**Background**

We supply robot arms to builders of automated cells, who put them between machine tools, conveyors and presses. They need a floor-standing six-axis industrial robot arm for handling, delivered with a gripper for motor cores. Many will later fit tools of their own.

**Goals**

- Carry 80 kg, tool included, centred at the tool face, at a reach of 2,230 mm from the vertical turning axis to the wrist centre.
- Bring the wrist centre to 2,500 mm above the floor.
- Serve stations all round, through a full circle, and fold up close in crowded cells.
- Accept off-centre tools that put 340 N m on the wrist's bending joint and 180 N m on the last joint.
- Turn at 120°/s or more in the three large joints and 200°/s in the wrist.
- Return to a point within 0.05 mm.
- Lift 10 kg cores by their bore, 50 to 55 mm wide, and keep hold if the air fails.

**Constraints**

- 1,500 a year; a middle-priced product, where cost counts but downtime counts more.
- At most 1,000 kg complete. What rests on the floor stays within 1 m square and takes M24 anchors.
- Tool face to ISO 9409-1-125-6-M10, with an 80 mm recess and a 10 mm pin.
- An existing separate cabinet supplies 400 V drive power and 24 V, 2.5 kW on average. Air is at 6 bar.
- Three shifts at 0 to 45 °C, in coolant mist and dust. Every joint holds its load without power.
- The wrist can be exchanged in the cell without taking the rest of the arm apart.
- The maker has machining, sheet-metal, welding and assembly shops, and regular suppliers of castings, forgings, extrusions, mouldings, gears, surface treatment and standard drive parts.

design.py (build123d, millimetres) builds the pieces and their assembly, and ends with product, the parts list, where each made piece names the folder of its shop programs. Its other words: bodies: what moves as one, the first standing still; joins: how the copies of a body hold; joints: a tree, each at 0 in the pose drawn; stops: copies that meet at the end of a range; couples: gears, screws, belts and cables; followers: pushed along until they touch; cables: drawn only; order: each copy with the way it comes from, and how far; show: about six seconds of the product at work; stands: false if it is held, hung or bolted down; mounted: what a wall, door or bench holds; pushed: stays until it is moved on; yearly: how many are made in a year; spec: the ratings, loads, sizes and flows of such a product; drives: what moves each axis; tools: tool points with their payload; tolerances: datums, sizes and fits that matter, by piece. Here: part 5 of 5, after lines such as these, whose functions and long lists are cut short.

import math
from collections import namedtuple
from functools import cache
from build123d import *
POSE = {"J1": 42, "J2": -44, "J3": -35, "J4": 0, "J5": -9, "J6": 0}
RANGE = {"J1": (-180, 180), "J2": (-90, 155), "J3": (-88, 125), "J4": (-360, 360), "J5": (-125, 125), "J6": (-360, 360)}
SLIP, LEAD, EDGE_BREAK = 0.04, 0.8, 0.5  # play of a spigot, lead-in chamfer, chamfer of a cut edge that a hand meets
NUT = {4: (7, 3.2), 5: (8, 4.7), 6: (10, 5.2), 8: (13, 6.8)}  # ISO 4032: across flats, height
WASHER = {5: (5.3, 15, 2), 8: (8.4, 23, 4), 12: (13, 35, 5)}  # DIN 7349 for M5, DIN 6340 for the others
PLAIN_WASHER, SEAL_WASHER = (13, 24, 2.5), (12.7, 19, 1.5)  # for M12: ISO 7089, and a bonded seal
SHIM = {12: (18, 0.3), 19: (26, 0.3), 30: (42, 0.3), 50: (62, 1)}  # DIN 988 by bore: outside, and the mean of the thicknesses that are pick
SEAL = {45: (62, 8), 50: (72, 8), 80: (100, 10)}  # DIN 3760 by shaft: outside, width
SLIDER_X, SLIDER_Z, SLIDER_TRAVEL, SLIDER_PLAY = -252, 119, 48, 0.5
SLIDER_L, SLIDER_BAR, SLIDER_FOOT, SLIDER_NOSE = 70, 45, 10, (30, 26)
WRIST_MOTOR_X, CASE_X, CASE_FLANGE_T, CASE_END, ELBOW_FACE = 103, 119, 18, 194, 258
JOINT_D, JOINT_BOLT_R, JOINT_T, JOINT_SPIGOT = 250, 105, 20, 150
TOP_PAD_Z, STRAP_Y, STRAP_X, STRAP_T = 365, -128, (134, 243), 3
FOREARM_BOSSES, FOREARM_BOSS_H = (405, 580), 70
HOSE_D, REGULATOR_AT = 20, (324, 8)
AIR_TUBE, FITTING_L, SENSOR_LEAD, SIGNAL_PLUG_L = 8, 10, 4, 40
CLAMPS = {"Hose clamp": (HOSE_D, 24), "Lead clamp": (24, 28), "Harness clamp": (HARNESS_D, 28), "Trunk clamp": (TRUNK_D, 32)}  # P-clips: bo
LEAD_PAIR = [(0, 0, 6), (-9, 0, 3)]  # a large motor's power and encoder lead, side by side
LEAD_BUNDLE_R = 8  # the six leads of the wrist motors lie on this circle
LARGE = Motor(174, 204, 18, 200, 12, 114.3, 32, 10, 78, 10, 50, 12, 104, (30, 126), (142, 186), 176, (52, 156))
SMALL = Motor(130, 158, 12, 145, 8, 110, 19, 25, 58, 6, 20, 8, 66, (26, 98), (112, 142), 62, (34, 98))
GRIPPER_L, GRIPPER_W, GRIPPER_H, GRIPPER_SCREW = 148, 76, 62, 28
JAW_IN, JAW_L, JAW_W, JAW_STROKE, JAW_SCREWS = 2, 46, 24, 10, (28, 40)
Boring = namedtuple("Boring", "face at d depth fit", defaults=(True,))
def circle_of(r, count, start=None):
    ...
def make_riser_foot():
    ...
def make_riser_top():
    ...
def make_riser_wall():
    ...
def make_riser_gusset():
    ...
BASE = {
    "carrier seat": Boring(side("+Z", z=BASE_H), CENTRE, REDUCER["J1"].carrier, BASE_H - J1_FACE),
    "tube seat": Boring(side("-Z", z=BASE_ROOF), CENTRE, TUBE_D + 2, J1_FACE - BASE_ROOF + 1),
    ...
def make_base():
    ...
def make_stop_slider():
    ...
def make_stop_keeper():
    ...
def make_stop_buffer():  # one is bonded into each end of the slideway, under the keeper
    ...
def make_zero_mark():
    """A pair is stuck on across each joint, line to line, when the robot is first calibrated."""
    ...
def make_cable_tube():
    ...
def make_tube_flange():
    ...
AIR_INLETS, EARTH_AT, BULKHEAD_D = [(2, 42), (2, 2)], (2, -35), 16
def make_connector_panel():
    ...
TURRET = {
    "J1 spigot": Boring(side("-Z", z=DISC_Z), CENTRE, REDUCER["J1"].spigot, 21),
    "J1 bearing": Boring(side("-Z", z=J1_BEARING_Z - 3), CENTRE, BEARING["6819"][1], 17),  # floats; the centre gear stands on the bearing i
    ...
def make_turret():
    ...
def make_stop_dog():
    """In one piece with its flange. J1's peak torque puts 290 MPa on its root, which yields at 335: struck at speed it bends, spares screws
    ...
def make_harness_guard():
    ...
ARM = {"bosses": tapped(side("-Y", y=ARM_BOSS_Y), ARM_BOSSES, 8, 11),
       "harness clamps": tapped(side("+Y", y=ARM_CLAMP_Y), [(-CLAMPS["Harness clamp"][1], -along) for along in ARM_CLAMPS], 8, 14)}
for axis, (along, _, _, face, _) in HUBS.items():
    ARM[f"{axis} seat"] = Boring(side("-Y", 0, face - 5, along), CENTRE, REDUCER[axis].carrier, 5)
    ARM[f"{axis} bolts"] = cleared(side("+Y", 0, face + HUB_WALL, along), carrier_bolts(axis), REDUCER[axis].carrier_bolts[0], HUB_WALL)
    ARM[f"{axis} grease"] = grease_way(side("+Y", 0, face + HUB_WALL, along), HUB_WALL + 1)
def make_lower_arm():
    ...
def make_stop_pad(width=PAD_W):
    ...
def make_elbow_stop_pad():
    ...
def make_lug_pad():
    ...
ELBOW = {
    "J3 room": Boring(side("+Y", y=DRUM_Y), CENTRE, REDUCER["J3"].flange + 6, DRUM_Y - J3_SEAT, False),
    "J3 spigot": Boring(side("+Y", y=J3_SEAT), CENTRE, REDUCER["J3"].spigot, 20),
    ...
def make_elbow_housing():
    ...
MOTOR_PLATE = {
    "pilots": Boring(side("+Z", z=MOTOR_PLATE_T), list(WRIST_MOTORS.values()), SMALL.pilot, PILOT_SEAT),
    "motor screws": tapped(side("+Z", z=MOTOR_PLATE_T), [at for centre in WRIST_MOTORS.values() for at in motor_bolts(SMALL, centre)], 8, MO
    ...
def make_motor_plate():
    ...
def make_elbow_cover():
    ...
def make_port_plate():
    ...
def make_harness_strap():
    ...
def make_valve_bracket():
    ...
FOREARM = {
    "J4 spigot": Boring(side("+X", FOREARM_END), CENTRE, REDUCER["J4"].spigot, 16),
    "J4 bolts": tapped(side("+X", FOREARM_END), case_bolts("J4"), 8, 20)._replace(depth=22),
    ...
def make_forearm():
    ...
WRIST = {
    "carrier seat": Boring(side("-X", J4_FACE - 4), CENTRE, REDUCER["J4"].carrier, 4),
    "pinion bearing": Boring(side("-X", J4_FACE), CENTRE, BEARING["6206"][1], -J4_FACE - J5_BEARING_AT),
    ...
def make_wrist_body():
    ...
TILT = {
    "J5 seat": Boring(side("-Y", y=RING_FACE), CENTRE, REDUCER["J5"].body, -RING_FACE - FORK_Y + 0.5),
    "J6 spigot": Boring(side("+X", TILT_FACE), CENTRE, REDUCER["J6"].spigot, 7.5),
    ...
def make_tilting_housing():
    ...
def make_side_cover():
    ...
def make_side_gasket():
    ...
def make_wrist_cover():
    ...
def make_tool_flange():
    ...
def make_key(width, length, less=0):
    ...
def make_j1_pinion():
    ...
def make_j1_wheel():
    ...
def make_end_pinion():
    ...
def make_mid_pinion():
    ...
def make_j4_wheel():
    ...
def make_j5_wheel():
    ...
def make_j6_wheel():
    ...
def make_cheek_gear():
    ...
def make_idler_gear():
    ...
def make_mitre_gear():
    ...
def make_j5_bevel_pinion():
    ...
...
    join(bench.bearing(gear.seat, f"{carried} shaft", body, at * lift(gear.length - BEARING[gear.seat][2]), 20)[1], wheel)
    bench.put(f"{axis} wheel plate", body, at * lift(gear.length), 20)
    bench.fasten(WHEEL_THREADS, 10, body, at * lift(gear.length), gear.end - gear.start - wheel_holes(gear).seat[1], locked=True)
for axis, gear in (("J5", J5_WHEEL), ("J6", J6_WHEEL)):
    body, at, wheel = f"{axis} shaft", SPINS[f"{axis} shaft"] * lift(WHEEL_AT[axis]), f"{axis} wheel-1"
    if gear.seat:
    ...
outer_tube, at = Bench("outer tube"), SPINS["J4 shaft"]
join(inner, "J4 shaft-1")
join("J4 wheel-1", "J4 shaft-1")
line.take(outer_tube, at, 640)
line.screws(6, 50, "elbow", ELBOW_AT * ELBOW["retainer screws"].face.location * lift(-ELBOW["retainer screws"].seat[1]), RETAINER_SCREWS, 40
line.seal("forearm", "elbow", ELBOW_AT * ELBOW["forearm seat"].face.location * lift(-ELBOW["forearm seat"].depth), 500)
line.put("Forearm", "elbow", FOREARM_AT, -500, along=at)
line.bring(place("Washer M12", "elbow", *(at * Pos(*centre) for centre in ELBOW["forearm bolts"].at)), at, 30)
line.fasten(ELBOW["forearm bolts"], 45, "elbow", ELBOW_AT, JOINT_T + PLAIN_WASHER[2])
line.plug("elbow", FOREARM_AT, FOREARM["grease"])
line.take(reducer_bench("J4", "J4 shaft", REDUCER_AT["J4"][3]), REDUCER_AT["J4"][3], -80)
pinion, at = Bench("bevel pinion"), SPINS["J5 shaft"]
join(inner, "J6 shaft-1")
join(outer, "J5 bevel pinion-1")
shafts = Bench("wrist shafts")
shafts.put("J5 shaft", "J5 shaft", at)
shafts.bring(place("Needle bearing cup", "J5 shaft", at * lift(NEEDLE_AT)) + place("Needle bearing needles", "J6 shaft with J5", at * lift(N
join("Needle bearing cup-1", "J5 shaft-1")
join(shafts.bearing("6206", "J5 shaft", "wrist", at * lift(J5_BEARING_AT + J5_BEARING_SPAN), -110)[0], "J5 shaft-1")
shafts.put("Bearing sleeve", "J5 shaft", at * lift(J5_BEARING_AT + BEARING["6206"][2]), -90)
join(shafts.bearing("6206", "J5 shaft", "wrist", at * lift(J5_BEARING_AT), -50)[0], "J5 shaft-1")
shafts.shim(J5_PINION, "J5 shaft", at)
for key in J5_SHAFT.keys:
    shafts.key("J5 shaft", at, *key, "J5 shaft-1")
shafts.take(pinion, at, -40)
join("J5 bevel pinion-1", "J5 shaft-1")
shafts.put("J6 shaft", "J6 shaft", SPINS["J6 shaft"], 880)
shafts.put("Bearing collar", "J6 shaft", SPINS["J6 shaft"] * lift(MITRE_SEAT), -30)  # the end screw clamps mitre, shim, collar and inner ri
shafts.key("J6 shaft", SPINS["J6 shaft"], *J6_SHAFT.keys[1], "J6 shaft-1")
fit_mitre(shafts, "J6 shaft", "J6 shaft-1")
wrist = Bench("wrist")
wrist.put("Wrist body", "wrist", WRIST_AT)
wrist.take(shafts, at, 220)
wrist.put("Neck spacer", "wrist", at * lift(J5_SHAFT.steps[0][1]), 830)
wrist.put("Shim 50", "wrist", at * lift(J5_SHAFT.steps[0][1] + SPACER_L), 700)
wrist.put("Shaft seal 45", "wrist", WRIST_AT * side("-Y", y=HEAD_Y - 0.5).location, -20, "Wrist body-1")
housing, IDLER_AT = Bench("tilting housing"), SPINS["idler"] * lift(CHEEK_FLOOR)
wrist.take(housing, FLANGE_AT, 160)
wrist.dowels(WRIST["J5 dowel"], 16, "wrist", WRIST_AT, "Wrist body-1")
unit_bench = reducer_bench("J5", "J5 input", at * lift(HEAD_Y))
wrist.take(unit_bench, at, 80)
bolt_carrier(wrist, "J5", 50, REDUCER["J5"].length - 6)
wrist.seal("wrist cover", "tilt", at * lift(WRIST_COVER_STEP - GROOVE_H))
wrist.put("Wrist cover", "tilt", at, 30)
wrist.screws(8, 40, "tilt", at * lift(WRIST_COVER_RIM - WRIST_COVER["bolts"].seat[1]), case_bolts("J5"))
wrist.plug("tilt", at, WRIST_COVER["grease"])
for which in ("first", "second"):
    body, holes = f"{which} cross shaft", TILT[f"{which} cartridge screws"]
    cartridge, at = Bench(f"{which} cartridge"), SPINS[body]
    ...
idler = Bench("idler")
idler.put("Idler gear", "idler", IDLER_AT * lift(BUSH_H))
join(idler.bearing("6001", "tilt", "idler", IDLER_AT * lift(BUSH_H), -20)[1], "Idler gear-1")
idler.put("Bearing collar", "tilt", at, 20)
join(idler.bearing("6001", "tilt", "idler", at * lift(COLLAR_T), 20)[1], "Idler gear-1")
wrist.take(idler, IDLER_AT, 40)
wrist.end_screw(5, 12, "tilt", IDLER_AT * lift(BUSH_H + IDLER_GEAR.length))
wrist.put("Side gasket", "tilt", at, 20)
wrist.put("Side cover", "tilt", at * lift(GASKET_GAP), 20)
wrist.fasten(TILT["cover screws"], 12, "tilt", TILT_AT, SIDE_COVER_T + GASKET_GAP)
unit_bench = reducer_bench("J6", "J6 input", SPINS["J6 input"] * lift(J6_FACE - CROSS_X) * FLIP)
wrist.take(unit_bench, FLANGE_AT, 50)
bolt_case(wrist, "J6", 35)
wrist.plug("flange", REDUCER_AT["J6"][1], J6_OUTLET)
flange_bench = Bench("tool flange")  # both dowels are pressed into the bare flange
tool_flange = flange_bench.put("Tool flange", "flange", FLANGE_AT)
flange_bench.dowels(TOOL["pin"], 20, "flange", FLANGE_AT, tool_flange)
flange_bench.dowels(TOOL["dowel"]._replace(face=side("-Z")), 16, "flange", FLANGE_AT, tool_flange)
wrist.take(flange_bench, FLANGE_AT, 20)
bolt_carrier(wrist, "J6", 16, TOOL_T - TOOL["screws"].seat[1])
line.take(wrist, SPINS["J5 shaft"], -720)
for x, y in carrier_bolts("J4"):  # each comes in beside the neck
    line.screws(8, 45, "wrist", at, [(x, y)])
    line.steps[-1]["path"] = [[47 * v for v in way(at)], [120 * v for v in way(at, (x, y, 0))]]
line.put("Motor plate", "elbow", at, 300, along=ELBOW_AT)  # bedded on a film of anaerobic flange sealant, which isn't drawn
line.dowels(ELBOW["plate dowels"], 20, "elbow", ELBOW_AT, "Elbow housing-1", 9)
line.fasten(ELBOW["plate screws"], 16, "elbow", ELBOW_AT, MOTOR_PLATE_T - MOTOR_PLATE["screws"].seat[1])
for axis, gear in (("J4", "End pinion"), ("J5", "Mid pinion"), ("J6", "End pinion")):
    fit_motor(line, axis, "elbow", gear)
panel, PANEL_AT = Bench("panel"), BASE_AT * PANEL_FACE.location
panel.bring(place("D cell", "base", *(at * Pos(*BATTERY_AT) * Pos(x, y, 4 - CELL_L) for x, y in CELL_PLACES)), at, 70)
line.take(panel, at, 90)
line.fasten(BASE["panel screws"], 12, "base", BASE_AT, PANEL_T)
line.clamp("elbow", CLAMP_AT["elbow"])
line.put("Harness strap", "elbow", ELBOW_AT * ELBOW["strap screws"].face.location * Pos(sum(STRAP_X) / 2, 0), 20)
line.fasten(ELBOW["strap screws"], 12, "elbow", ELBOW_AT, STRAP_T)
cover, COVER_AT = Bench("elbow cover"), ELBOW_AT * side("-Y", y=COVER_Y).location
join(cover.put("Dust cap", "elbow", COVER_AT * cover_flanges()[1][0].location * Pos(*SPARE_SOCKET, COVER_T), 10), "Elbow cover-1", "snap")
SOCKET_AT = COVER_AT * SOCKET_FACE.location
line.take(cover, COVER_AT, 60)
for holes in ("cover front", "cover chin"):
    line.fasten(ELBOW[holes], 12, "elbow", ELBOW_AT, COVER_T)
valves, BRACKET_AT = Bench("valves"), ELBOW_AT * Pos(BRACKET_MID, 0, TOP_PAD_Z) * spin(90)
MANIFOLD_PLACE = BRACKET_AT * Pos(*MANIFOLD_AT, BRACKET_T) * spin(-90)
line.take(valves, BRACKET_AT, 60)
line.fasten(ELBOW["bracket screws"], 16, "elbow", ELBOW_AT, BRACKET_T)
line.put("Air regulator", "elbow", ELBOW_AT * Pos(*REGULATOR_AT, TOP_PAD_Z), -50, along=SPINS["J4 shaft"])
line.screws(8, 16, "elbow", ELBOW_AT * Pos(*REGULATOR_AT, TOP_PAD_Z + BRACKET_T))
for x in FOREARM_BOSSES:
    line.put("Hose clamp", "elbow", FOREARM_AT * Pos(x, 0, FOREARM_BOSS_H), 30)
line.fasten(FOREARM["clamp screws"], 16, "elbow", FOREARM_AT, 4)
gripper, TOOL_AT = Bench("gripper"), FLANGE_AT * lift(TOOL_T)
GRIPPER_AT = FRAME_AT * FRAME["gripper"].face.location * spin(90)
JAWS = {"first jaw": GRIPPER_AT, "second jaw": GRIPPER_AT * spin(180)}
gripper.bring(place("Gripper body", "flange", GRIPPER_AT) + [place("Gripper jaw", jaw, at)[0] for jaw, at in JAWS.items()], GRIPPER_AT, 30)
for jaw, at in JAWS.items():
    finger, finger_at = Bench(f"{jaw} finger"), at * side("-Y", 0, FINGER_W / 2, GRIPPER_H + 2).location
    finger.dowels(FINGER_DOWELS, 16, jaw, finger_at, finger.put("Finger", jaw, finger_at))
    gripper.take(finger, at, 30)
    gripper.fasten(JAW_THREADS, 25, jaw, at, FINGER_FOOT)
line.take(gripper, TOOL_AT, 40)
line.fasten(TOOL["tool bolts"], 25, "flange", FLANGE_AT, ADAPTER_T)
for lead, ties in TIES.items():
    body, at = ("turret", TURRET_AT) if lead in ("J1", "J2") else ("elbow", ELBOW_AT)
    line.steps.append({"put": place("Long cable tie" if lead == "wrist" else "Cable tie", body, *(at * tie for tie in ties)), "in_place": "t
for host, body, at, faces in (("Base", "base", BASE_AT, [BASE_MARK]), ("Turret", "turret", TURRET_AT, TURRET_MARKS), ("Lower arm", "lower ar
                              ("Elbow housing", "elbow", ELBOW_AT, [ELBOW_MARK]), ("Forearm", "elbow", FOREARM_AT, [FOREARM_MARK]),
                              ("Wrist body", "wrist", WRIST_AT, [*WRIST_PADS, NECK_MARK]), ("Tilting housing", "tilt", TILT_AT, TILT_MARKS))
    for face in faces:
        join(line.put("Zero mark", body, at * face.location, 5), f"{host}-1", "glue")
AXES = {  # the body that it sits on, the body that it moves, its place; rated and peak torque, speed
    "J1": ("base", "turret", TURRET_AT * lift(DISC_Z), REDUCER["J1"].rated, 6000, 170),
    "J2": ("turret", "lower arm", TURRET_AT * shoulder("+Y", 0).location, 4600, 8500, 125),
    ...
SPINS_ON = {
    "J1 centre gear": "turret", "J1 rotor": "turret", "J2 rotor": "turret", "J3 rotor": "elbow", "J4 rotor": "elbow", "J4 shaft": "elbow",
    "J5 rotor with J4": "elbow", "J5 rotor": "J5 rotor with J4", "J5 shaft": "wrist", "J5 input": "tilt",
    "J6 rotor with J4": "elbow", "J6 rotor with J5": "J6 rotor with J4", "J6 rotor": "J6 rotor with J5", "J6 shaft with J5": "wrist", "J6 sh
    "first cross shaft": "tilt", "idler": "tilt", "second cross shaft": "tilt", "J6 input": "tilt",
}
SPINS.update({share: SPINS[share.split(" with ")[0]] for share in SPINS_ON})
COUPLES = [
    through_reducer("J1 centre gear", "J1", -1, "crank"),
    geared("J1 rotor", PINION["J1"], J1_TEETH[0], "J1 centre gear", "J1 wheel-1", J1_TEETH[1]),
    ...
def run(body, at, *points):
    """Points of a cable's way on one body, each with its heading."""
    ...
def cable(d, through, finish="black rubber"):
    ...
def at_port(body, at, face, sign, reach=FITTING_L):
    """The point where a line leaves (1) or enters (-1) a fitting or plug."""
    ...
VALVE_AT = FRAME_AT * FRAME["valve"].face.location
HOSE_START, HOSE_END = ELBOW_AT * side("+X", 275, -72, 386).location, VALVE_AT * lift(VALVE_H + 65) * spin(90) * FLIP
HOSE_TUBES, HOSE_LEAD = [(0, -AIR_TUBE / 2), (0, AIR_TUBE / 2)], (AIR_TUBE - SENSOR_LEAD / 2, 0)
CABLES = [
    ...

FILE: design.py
    cable(AIR_TUBE, run("elbow", ELBOW_AT, (REGULATOR_AT[0], REGULATOR_AT[1] + 30, TOP_PAD_Z - 21, 0, 1, 0), (290, 72, 352, -1, 0, 0.1), (55, 76, 384, -1, 0, 0.1), (24, 46, 388, 0, -1, 0))
          + at_port("elbow", MANIFOLD_PLACE, MANIFOLD_SUPPLY, -1)),
    cable(8, run("elbow", SOCKET_AT, (0, 0, 36, 0, 0, 1))
          + run("elbow", ELBOW_AT, (250, -175, -45, -0.3, -1, 0.3), (196, -205, 80, 0, 0, 1), (170, -145, 310, -0.4, 0.4, 1), (35, -84, 388, -1, 0.2, 0), (-2, -50, 388, 0, 1, 0))
          + at_port("elbow", MANIFOLD_PLACE, VALVE_SOCKET.face, -1, SIGNAL_PLUG_L)),
    # Air tubes and sensor lead in one hose. Its slack allows only part of a turn on J4 and J6, and the gripper takes the last 10 degrees off J5 downward;
    # the controller is set to that while they are fitted, and the ranges listed are the bare robot's
    cable(HOSE_D, [
        *run("elbow", HOSE_START, (0, 0, 0, 0, 0, 1)), *run("elbow", ELBOW_AT, (340, -58, 346, 1, 0.6, -1)),
        *run("elbow", FOREARM_AT, *((x, -CLAMPS["Hose clamp"][1], FOREARM_BOSS_H + HOSE_D / 2 + 3, 1, 0, 0) for x in FOREARM_BOSSES), (720, -115, -15, 1, -0.3, -1), (960, -80, -205, 1, 0.2, -0.2)),
        *run("flange", HOSE_END, (0, 0, 0, 0, 0, 1)),
    ], "#8d9198 plastic"),
    *(cable(AIR_TUBE, at_port("elbow", MANIFOLD_PLACE, port, 1) + run("elbow", MANIFOLD_PLACE * port.location, (28, 0, FITTING_L + 28, 1, 0, 0)) + run("elbow", HOSE_START, (*at, 0, 0, 0, 1)))
      for port, at in zip(MANIFOLD_OUTLETS[-2:], HOSE_TUBES)),
    cable(SENSOR_LEAD, at_port("elbow", MANIFOLD_PLACE, SENSOR_SOCKET.face, 1, SIGNAL_PLUG_L) + run("elbow", HOSE_START, (*HOSE_LEAD, 0, 0, 0, 1))),
    *(cable(AIR_TUBE, run("flange", HOSE_END, (*at, 0, 0, 0, 1)) + at_port("flange", VALVE_AT, port, -1)) for port, at in zip(CHECK_INLETS, HOSE_TUBES)),
    *(cable(AIR_TUBE, at_port("flange", VALVE_AT, outlet, 1) + run("flange", VALVE_AT, (x, -58, 47, 0, 0, 1), (x / 2 - 40, -50 - x / 2, 86 + x / 2, -1, 0.3, 0)) + at_port("flange", GRIPPER_AT, port, -1))
      for x, outlet, port in zip(valve_stations(CHECK_BASE_L, 2), CHECK_OUTLETS, GRIPPER_PORTS)),
    cable(SENSOR_LEAD, run("flange", HOSE_END, (*HOSE_LEAD, 0, 0, 0, 1)) + run("flange", VALVE_AT, (-35, 36, 70, -1, 0.5, -1)) + at_port("flange", GRIPPER_AT, GRIPPER_GLAND, -1)),
]


SPIGOT_FITS = {"Forearm": [{"at": [ELBOW_FACE - 3, 0, 0], "d": JOINT_SPIGOT - SLIP, "size": "h7"}]}

def copies(name, shape):
    return [at * shape for at in PLACES[name]]


if __name__ == "__main__":
    assembly = Compound(children=[
        *copies("Riser foot", make_riser_foot()),  # Riser foot
        *copies("Riser top", make_riser_top()),  # Riser top
        *copies("Riser wall", make_riser_wall()),  # Riser wall
        *copies("Riser gusset", make_riser_gusset()),  # Riser gusset
        *copies("Base", make_base()),  # Base
        *copies("Turret", make_turret()),  # Turret
        *copies("Lower arm", make_lower_arm()),  # Lower arm
        *copies("Elbow housing", make_elbow_housing()),  # Elbow housing
        *copies("Forearm", make_forearm()),  # Forearm
        *copies("Wrist body", make_wrist_body()),  # Wrist body
        *copies("Tilting housing", make_tilting_housing()),  # Tilting housing
        *copies("Stop dog", make_stop_dog()),  # Stop dog
        *copies("Stop slider", make_stop_slider()),  # Stop slider
        *copies("Stop keeper", make_stop_keeper()),  # Stop keeper
        *copies("Stop buffer", make_stop_buffer()),  # Stop buffer
        *copies("Lug pad", make_lug_pad()),  # Lug pad
        *copies("Zero mark", make_zero_mark()),  # Zero mark
        *copies("Motor plate", make_motor_plate()),  # Motor plate
        *copies("Side cover", make_side_cover()),  # Side cover
        *copies("Harness guard", make_harness_guard()),  # Harness guard
        *copies("Harness strap", make_harness_strap()),  # Harness strap
        *copies("Elbow cover", make_elbow_cover()),  # Elbow cover
        *copies("Port plate", make_port_plate()),  # Port plate
        *copies("Connector panel", make_connector_panel()),  # Connector panel
        *copies("Plug guard", make_plug_guard()),  # Plug guard
        *copies("Guard stay", make_guard_stay()),  # Guard stay
        *copies("Valve bracket", make_valve_bracket()),  # Valve bracket
        *copies("Finger", make_finger()),  # Finger
        *copies("Wrist cover", make_wrist_cover()),  # Wrist cover
        *copies("Motor end plate", make_motor_end_plate()),  # Motor end plate
        *copies("Gripper adapter", make_gripper_adapter()),  # Gripper adapter
        *copies("Gripper frame", make_gripper_frame()),  # Gripper frame
        *copies("Encoder cap", make_encoder_cap()),  # Encoder cap
        *copies("Stop pad", make_stop_pad()),  # Stop pad
        *copies("Elbow stop pad", make_elbow_stop_pad()),  # Elbow stop pad
        *copies("Side gasket", make_side_gasket()),  # Side gasket
        *copies("Tool flange", make_tool_flange()),  # Tool flange
        *copies("J4 shaft", make_j4_shaft()),  # J4 shaft
        *copies("J5 shaft", make_j5_shaft()),  # J5 shaft
        *copies("J6 shaft", make_j6_shaft()),  # J6 shaft
        *copies("Cross shaft", make_cross_shaft()),  # Cross shaft
        *copies("Cable tube", make_cable_tube()),  # Cable tube
        *copies("Tube flange", make_tube_flange()),  # Tube flange
        *copies("Bearing cartridge", make_bearing_cartridge()),  # Bearing cartridge
        *copies("Idler bush", make_idler_bush()),  # Idler bush
        *copies("Neck spacer", make_neck_spacer()),  # Neck spacer
        *copies("Bearing retainer", make_bearing_retainer()),  # Bearing retainer
        *copies("Bearing collar", make_bearing_collar()),  # Bearing collar
        *copies("Bearing sleeve", make_bearing_sleeve()),  # Bearing sleeve
        *copies("J4 wheel plate", make_j4_wheel_plate()),  # J4 wheel plate
        *copies("J5 wheel plate", make_j5_wheel_plate()),  # J5 wheel plate
        *copies("J1 pinion", make_j1_pinion()),  # J1 pinion
        *copies("J1 wheel", make_j1_wheel()),  # J1 wheel
        *copies("End pinion", make_end_pinion()),  # End pinion
        *copies("Mid pinion", make_mid_pinion()),  # Mid pinion
        *copies("J4 wheel", make_j4_wheel()),  # J4 wheel
        *copies("J5 wheel", make_j5_wheel()),  # J5 wheel
        *copies("J6 wheel", make_j6_wheel()),  # J6 wheel
        *copies("Cheek gear", make_cheek_gear()),  # Cheek gear
        *copies("Idler gear", make_idler_gear()),  # Idler gear
        *copies("Mitre gear", make_mitre_gear()),  # Mitre gear
        *copies("J5 bevel pinion", make_j5_bevel_pinion()),  # J5 bevel pinion
        *copies("J5 bevel gear", make_j5_bevel_gear()),  # J5 bevel gear
        *copies("Large motor stator", motor_stator(LARGE)),  # Large motor stator
        *copies("Large motor rotor", motor_rotor(LARGE)),  # Large motor rotor
        *copies("Large motor bearing", motor_bearing(LARGE)),  # Large motor bearing
        *copies("Large motor seal", motor_seal(LARGE)),  # Large motor seal
        *copies("Large motor brake", motor_brake(LARGE)),  # Large motor brake
        *copies("Large motor encoder", motor_encoder(LARGE)),  # Large motor encoder
        *copies("Large motor encoder board", motor_encoder_board(LARGE)),  # Large motor encoder board
        *copies("Large motor plug", power_plug(LARGE)),  # Large motor plug
        *copies("Wrist motor stator", motor_stator(SMALL)),  # Wrist motor stator
        *copies("Wrist motor rotor", motor_rotor(SMALL)),  # Wrist motor rotor
        *copies("Wrist motor bearing", motor_bearing(SMALL)),  # Wrist motor bearing
        *copies("Wrist motor seal", motor_seal(SMALL)),  # Wrist motor seal
        *copies("Wrist motor brake", motor_brake(SMALL)),  # Wrist motor brake
        *copies("Wrist motor encoder", motor_encoder(SMALL)),  # Wrist motor encoder
        *copies("Wrist motor encoder board", motor_encoder_board(SMALL)),  # Wrist motor encoder board
        *copies("Wrist motor plug", power_plug(SMALL)),  # Wrist motor plug
        *copies("J1 reducer case", reducer_case("J1")),  # J1 reducer case
        *copies("J1 reducer carrier", reducer_carrier("J1")),  # J1 reducer carrier
        *copies("J1 reducer disc", reducer_disc("J1")),  # J1 reducer disc
        *copies("J1 reducer crank", reducer_crank("J1")),  # J1 reducer crank
        *copies("J1 reducer bearing", reducer_bearing("J1")),  # J1 reducer bearing
        *copies("J1 reducer centre bearing", reducer_centre_bearing()),  # J1 reducer centre bearing
        *copies("J1 reducer seal", reducer_seal("J1")),  # J1 reducer seal
        *copies("J1 reducer input", reducer_input("J1")),  # J1 reducer input
        *copies("J1 O-ring", o_ring("J1")),  # J1 O-ring
        *copies("J2 reducer case", reducer_case("J2")),  # J2 reducer case
        *copies("J2 reducer carrier", reducer_carrier("J2")),  # J2 reducer carrier
        *copies("J2 reducer disc", reducer_disc("J2")),  # J2 reducer disc
        *copies("J2 reducer crank", reducer_crank("J2")),  # J2 reducer crank
        *copies("J2 reducer bearing", reducer_bearing("J2")),  # J2 reducer bearing
        *copies("J2 reducer seal", reducer_seal("J2")),  # J2 reducer seal
        *copies("J2 reducer input", reducer_input("J2")),  # J2 reducer input
        *copies("J2 O-ring", o_ring("J2")),  # J2 O-ring
        *copies("J3 reducer case", reducer_case("J3")),  # J3 reducer case
        *copies("J3 reducer carrier", reducer_carrier("J3")),  # J3 reducer carrier
        *copies("J3 reducer disc", reducer_disc("J3")),  # J3 reducer disc
        *copies("J3 reducer crank", reducer_crank("J3")),  # J3 reducer crank
        *copies("J3 reducer bearing", reducer_bearing("J3")),  # J3 reducer bearing
        *copies("J3 reducer seal", reducer_seal("J3")),  # J3 reducer seal
        *copies("J3 reducer input", reducer_input("J3")),  # J3 reducer input
        *copies("J3 O-ring", o_ring("J3")),  # J3 O-ring
        *copies("J4 reducer case", reducer_case("J4")),  # J4 reducer case
        *copies("J4 reducer carrier", reducer_carrier("J4")),  # J4 reducer carrier
        *copies("J4 reducer disc", reducer_disc("J4")),  # J4 reducer disc
        *copies("J4 reducer crank", reducer_crank("J4")),  # J4 reducer crank
        *copies("J4 reducer bearing", reducer_bearing("J4")),  # J4 reducer bearing
        *copies("J4 reducer seal", reducer_seal("J4")),  # J4 reducer seal
        *copies("J4 reducer input", reducer_input("J4")),  # J4 reducer input
        *copies("J4 O-ring", o_ring("J4")),  # J4 O-ring
        *copies("J5 reducer case", reducer_case("J5")),  # J5 reducer case
        *copies("J5 reducer carrier", reducer_carrier("J5")),  # J5 reducer carrier
        *copies("J5 reducer disc", reducer_disc("J5")),  # J5 reducer disc
        *copies("J5 reducer crank", reducer_crank("J5")),  # J5 reducer crank
        *copies("J5 reducer bearing", reducer_bearing("J5")),  # J5 reducer bearing
        *copies("J5 reducer seal", reducer_seal("J5")),  # J5 reducer seal
        *copies("J5 reducer input", reducer_input("J5")),  # J5 reducer input
        *copies("J5 O-ring", o_ring("J5")),  # J5 O-ring
        *copies("J6 reducer case", reducer_case("J6")),  # J6 reducer case
        *copies("J6 reducer carrier", reducer_carrier("J6")),  # J6 reducer carrier
        *copies("J6 reducer disc", reducer_disc("J6")),  # J6 reducer disc
        *copies("J6 reducer crank", reducer_crank("J6")),  # J6 reducer crank
        *copies("J6 reducer bearing", reducer_bearing("J6")),  # J6 reducer bearing
        *copies("J6 reducer seal", reducer_seal("J6")),  # J6 reducer seal
        *copies("J6 reducer input", reducer_input("J6")),  # J6 reducer input
        *copies("J6 O-ring", o_ring("J6")),  # J6 O-ring
        *copies("Bearing 6001 inner", bearing_ring("6001", "inner")),  # Bearing 6001 inner
        *copies("Bearing 6001 balls", bearing_ring("6001", "balls")),  # Bearing 6001 balls
        *copies("Bearing 6001 outer", bearing_ring("6001", "outer")),  # Bearing 6001 outer
        *copies("Bearing 6902 inner", bearing_ring("6902", "inner")),  # Bearing 6902 inner
        *copies("Bearing 6902 balls", bearing_ring("6902", "balls")),  # Bearing 6902 balls
        *copies("Bearing 6902 outer", bearing_ring("6902", "outer")),  # Bearing 6902 outer
        *copies("Bearing 6805 inner", bearing_ring("6805", "inner")),  # Bearing 6805 inner
        *copies("Bearing 6805 balls", bearing_ring("6805", "balls")),  # Bearing 6805 balls
        *copies("Bearing 6805 outer", bearing_ring("6805", "outer")),  # Bearing 6805 outer
        *copies("Bearing 6808 inner", bearing_ring("6808", "inner")),  # Bearing 6808 inner
        *copies("Bearing 6808 balls", bearing_ring("6808", "balls")),  # Bearing 6808 balls
        *copies("Bearing 6808 outer", bearing_ring("6808", "outer")),  # Bearing 6808 outer
        *copies("Bearing 6206 inner", bearing_ring("6206", "inner")),  # Bearing 6206 inner
        *copies("Bearing 6206 balls", bearing_ring("6206", "balls")),  # Bearing 6206 balls
        *copies("Bearing 6206 outer", bearing_ring("6206", "outer")),  # Bearing 6206 outer
        *copies("Bearing 6010 inner", bearing_ring("6010", "inner")),  # Bearing 6010 inner
        *copies("Bearing 6010 balls", bearing_ring("6010", "balls")),  # Bearing 6010 balls
        *copies("Bearing 6010 outer", bearing_ring("6010", "outer")),  # Bearing 6010 outer
        *copies("Bearing 6819 inner", bearing_ring("6819", "inner")),  # Bearing 6819 inner
        *copies("Bearing 6819 balls", bearing_ring("6819", "balls")),  # Bearing 6819 balls
        *copies("Bearing 6819 outer", bearing_ring("6819", "outer")),  # Bearing 6819 outer
        *copies("Needle bearing cup", make_needle_cup()),  # Needle bearing cup
        *copies("Needle bearing needles", make_needles()),  # Needle bearing needles
        *copies("Snap ring 25", snap_ring(25)),  # Snap ring 25
        *copies("Snap ring 40", snap_ring(40)),  # Snap ring 40
        *copies("Shaft seal 45", shaft_seal(45, *SEAL[45])),  # Shaft seal 45
        *copies("Shaft seal 50", shaft_seal(50, *SEAL[50])),  # Shaft seal 50
        *copies("Shaft seal 80", shaft_seal(80, *SEAL[80])),  # Shaft seal 80
        *copies("End washer M5", make_washer(*WASHER[5])),  # End washer M5
        *copies("End washer M8", make_washer(*WASHER[8])),  # End washer M8
        *copies("End washer M12", make_washer(*WASHER[12])),  # End washer M12
        *copies("Washer M12", make_washer(*PLAIN_WASHER)),  # Washer M12
        *copies("Seal washer M12", make_washer(*SEAL_WASHER)),  # Seal washer M12
        *copies("Shim 12", make_washer(12, *SHIM[12])),  # Shim 12
        *copies("Shim 19", make_washer(19, *SHIM[19])),  # Shim 19
        *copies("Shim 30", make_washer(30, *SHIM[30])),  # Shim 30
        *copies("Shim 50", make_washer(50, *SHIM[50])),  # Shim 50
        *copies("Nut M4", make_nut(4, *NUT[4])),  # Nut M4
        *copies("Nut M5", make_nut(5, *NUT[5])),  # Nut M5
        *copies("Nut M6", make_nut(6, *NUT[6])),  # Nut M6
        *copies("Nut M8", make_nut(8, *NUT[8])),  # Nut M8
        *copies("Dowel 6x16", make_dowel(6, 16)),  # Dowel 6x16
        *copies("Dowel 8x20", make_dowel(8, 20)),  # Dowel 8x20
        *copies("Dowel 10x20", make_dowel(10, 20)),  # Dowel 10x20
        *copies("Dowel 12x24", make_dowel(12, 24)),  # Dowel 12x24
        *copies("Encoder plug", make_encoder_plug()),  # Encoder plug
        *copies("Grease nipple", make_grease_nipple()),  # Grease nipple
        *copies("Screw plug", make_screw_plug()),  # Screw plug
        *copies("Blanking plug", make_blanking_plug()),  # Blanking plug
        *copies("Dust cap", make_dust_cap()),  # Dust cap
        *copies("Tie mount", make_tie_mount()),  # Tie mount
        *copies("Bulkhead fitting", make_bulkhead_fitting()),  # Bulkhead fitting
        *copies("Bulkhead nut", make_nut(BULKHEAD_D, 22, 6)),  # Bulkhead nut
        *copies("Base connector", make_base_connector()),  # Base connector
        *copies("Tool socket", make_tool_socket()),  # Tool socket
        *copies("Battery case", make_battery_case()),  # Battery case
        *copies("Battery lid", battery_plate(8)),  # Battery lid
        *copies("D cell", make_d_cell()),  # D cell
        *copies("Valve manifold", make_valve_manifold()),  # Valve manifold
        *copies("Gripper valve", make_gripper_valve()),  # Gripper valve
        *copies("Signal plug", make_signal_plug()),  # Signal plug
        *copies("Cable tie", cable_tie(*LEAD_PAIR)),  # Cable tie
        *copies("Long cable tie", cable_tie(*((*at, 4) for at in circle_of(LEAD_BUNDLE_R, 6, 0)))),  # Long cable tie
        *copies("Air regulator", make_air_regulator()),  # Air regulator
        *copies("Hose clamp", make_clamp(*CLAMPS["Hose clamp"])),  # Hose clamp
        *copies("Lead clamp", make_clamp(*CLAMPS["Lead clamp"])),  # Lead clamp
        *copies("Harness clamp", make_clamp(*CLAMPS["Harness clamp"])),  # Harness clamp
        *copies("Trunk clamp", make_clamp(*CLAMPS["Trunk clamp"])),  # Trunk clamp
        *copies("Grommet", make_grommet()),  # Grommet
        *copies("Gripper body", make_gripper_body()),  # Gripper body
        *copies("Gripper jaw", make_gripper_jaw()),  # Gripper jaw
        *copies("O-ring 145", face_ring(145)),  # O-ring 145
        *copies("O-ring 82", face_ring(82)),  # O-ring 82
        *copies("O-ring 109", face_ring(109)),  # O-ring 109
        *copies("O-ring 100", face_ring(100)),  # O-ring 100
        *copies("O-ring 127", face_ring(127)),  # O-ring 127
        *copies("O-ring 105", face_ring(105)),  # O-ring 105
        *copies("Key 4x12", make_key(4, 12)),  # Key 4x12
        *copies("Key 4x16", make_key(4, 16)),  # Key 4x16
        *copies("Key 4x20", make_key(4, 20)),  # Key 4x20
        *copies("Key 5x22", make_key(5, 22)),  # Key 5x22
        *copies("Key 6x14", make_key(6, 14)),  # Key 6x14
        *copies("Key 6x20", make_key(6, 20)),  # Key 6x20
        *copies("Key 8x18", make_key(8, 18)),  # Key 8x18
        *copies("Key 10x50", make_key(10, 50)),  # Key 10x50
        *copies("Cap screw M4x8", make_cap_screw(4, 8)),  # Cap screw M4x8
        *copies("Cap screw M4x10", make_cap_screw(4, 10)),  # Cap screw M4x10
        *copies("Cap screw M4x10, thread lock", make_cap_screw(4, 10)),  # Cap screw M4x10, thread lock
        *copies("Cap screw M4x12, thread lock", make_cap_screw(4, 12)),  # Cap screw M4x12, thread lock
        *copies("Cap screw M4x16", make_cap_screw(4, 16)),  # Cap screw M4x16
        *copies("Cap screw M5x12, thread lock", make_cap_screw(5, 12)),  # Cap screw M5x12, thread lock
        *copies("Cap screw M5x16", make_cap_screw(5, 16)),  # Cap screw M5x16
        *copies("Cap screw M5x16, thread lock", make_cap_screw(5, 16)),  # Cap screw M5x16, thread lock
        *copies("Cap screw M6x12, thread lock", make_cap_screw(6, 12)),  # Cap screw M6x12, thread lock
        *copies("Cap screw M6x16, thread lock", make_cap_screw(6, 16)),  # Cap screw M6x16, thread lock
        *copies("Cap screw M6x20", make_cap_screw(6, 20)),  # Cap screw M6x20
        *copies("Cap screw M6x25", make_cap_screw(6, 25)),  # Cap screw M6x25
        *copies("Cap screw M6x35", make_cap_screw(6, 35)),  # Cap screw M6x35
        *copies("Cap screw M6x50", make_cap_screw(6, 50)),  # Cap screw M6x50
        *copies("Cap screw M8x16, thread lock", make_cap_screw(8, 16)),  # Cap screw M8x16, thread lock
        *copies("Cap screw M8x25, thread lock", make_cap_screw(8, 25)),  # Cap screw M8x25, thread lock
        *copies("Cap screw M8x40", make_cap_screw(8, 40)),  # Cap screw M8x40
        *copies("Cap screw M8x45", make_cap_screw(8, 45)),  # Cap screw M8x45
        *copies("Cap screw M10x25, thread lock", make_cap_screw(10, 25)),  # Cap screw M10x25, thread lock
        *copies("Cap screw M10x45", make_cap_screw(10, 45)),  # Cap screw M10x45

        *copies("Cap screw M12x25, thread lock", make_cap_screw(12, 25)),  # Cap screw M12x25, thread lock
        *copies("Cap screw M12x35, thread lock", make_cap_screw(12, 35)),  # Cap screw M12x35, thread lock
        *copies("Cap screw M12x40", make_cap_screw(12, 40)),  # Cap screw M12x40
        *copies("Cap screw M12x45", make_cap_screw(12, 45)),  # Cap screw M12x45
        *copies("Cap screw M16x45, thread lock", make_cap_screw(16, 45)),  # Cap screw M16x45, thread lock
        *copies("Cap screw M20x50, thread lock", make_cap_screw(20, 50)),  # Cap screw M20x50, thread lock
    ])

product = {
    "name": "Six-axis industrial robot arm, 80 kg",
    "yearly": 1500,
    "pieces": PIECES,
    "bodies": BODIES,
    "joins": JOINS,
    "joints": [
        *({"name": axis, "type": "hinge", "on": on, "moves": moves, "at": point(at), "axis": way(at), "range": [end - POSE[axis] for end in RANGE[axis]]}
          for axis, (on, moves, at, *_) in AXES.items()),
        *({"name": shaft, "type": "hinge", "on": on, "moves": shaft, "at": point(SPINS[shaft]), "axis": way(SPINS[shaft])} for shaft, on in SPINS_ON.items()),
        *({"name": jaw, "type": "slide", "on": "flange", "moves": jaw, "at": point(at, (JAW_L / 2, 0, GRIPPER_H - 13)), "axis": way(at, (1, 0, 0)), "range": [0, JAW_STROKE]}
          for jaw, at in JAWS.items()),
        {"name": "J1 stop", "type": "slide", "on": "base", "moves": "J1 stop", "at": point(SLIDER_AT, (0, 0, SLIDER_FOOT / 2)), "axis": way(SLIDER_AT, (1, 0, 0)), "range": [-SLIDER_TRAVEL, SLIDER_TRAVEL]},
    ],
    "stops": [
        *({"joint": jaw, "at": end, "between": [f"Gripper jaw-{k + 1}", "Gripper body-1"]} for k, jaw in enumerate(JAWS) for end in (0, JAW_STROKE)),
        *({"joint": "J1 stop", "at": sign * SLIDER_TRAVEL, "between": ["Stop slider-1", f"Stop buffer-{k + 1}"]} for k, sign in enumerate((1, -1))),
    ],
    "followers": [{"joint": "J1 stop", "between": ["Stop slider-1", "Stop dog-1"], "pushed": True}],
    "couples": COUPLES,
    "drives": [
        *({"joint": axis, "by": DRIVEN_BY[axis], "rated": rated, "peak": peak, "speed": speed, "brake": True, **{"J5": {"with": "J4"}, "J6": {"with": "J5"}}.get(axis, {})}
          for axis, (*_, rated, peak, speed) in AXES.items()),
        # One piston moves both jaws together; each is listed with half its force
        *({"joint": jaw, "by": ["Gripper body-1", f"Gripper jaw-{k + 1}"], "rated": 1350, "peak": 1350, "speed": 100} for k, jaw in enumerate(JAWS)),
    ],
    "tools": [{"on": "Tool flange-1", "at": point(TOOL_AT), "payload_kg": 80}],
    # The cabinet (380 to 575 V three-phase, 2.5 kW on average), with its breaker and the fuses of every rail, is left out.
    #   Its two-channel stop circuit opens the servo contactors and drops the brakes.
    # Power connector: six 400 V inverter outputs (J1 to J3 25 A, 80 A peak, 4 mm2; J4 to J6 6 A, 40 A peak, 1.5 mm2), earth, and 24 V 6 A from the brake outputs.
    #   Each motor's power lead carries its three phases, earth and both brake cores. Panel and base each have an earth screw.
    # Signal connector: 5 V 2 A and a serial pair from the axis card for each encoder; 24 V 2 A and the inputs and outputs of tool socket, valves and jaw sensors.
    # Battery case: 6 V from four D cells, in each encoder lead. Two air inlets: 6 bar, in the harness to the elbow cover; one goes on through the regulator to the manifold's supply port.
    # The tool socket feeds the manifold's valve socket. Both outlets of its last valve run in the tool hose to the check valves and on to the gripper; the jaw sensors' lead comes back beside them.
    "cables": CABLES,
    "order": line.steps,
    "show": [
        {"move": {"J1": -60, "J2": 45, "J3": 15, "J5": 30}, "seconds": 1.4},
        {"move": {"J2": 70, "J3": 15, "J5": 55}, "seconds": 0.7},
        {"move": {jaw: JAW_STROKE for jaw in JAWS}, "seconds": 0.3},
        {"move": {"J1": 0, "J2": 30, "J3": 35, "J4": 70, "J5": 40, "J6": -110}, "seconds": 1.3},
        {"move": {"J1": 70, "J2": 60, "J3": 25, "J4": 0, "J5": 35, "J6": 0}, "seconds": 1.3},
        {"move": {jaw: 0 for jaw in JAWS}, "seconds": 0.3},
        {"move": {"J1": 0, "J2": 0, "J3": 0, "J5": 0}, "seconds": 1.2},
    ],
    "tolerances": {name: {"general": "ISO 2768-mK", "features": [{"at": point(cut.face.location, (*at, -cut.depth / 2)), "d": cut.d, "size": "H7"}
                                                                for cut in cuts.values() if isinstance(cut, Boring) and cut.fit for at in cut.at] + SPIGOT_FITS.get(name, [])}
                   for name, cuts in (("Base", BASE), ("Turret", TURRET), ("Lower arm", ARM), ("Elbow housing", ELBOW), ("Motor plate", MOTOR_PLATE),
                                      ("Forearm", FOREARM), ("Wrist body", WRIST), ("Tilting housing", TILT))},
    "stands": False,
    "mounted": ["Riser foot-1"],
    "spec": {"grams": (620 + 275 + 10) * 1000, "watts": 2500},  # robot, riser, gripper with its dress
}
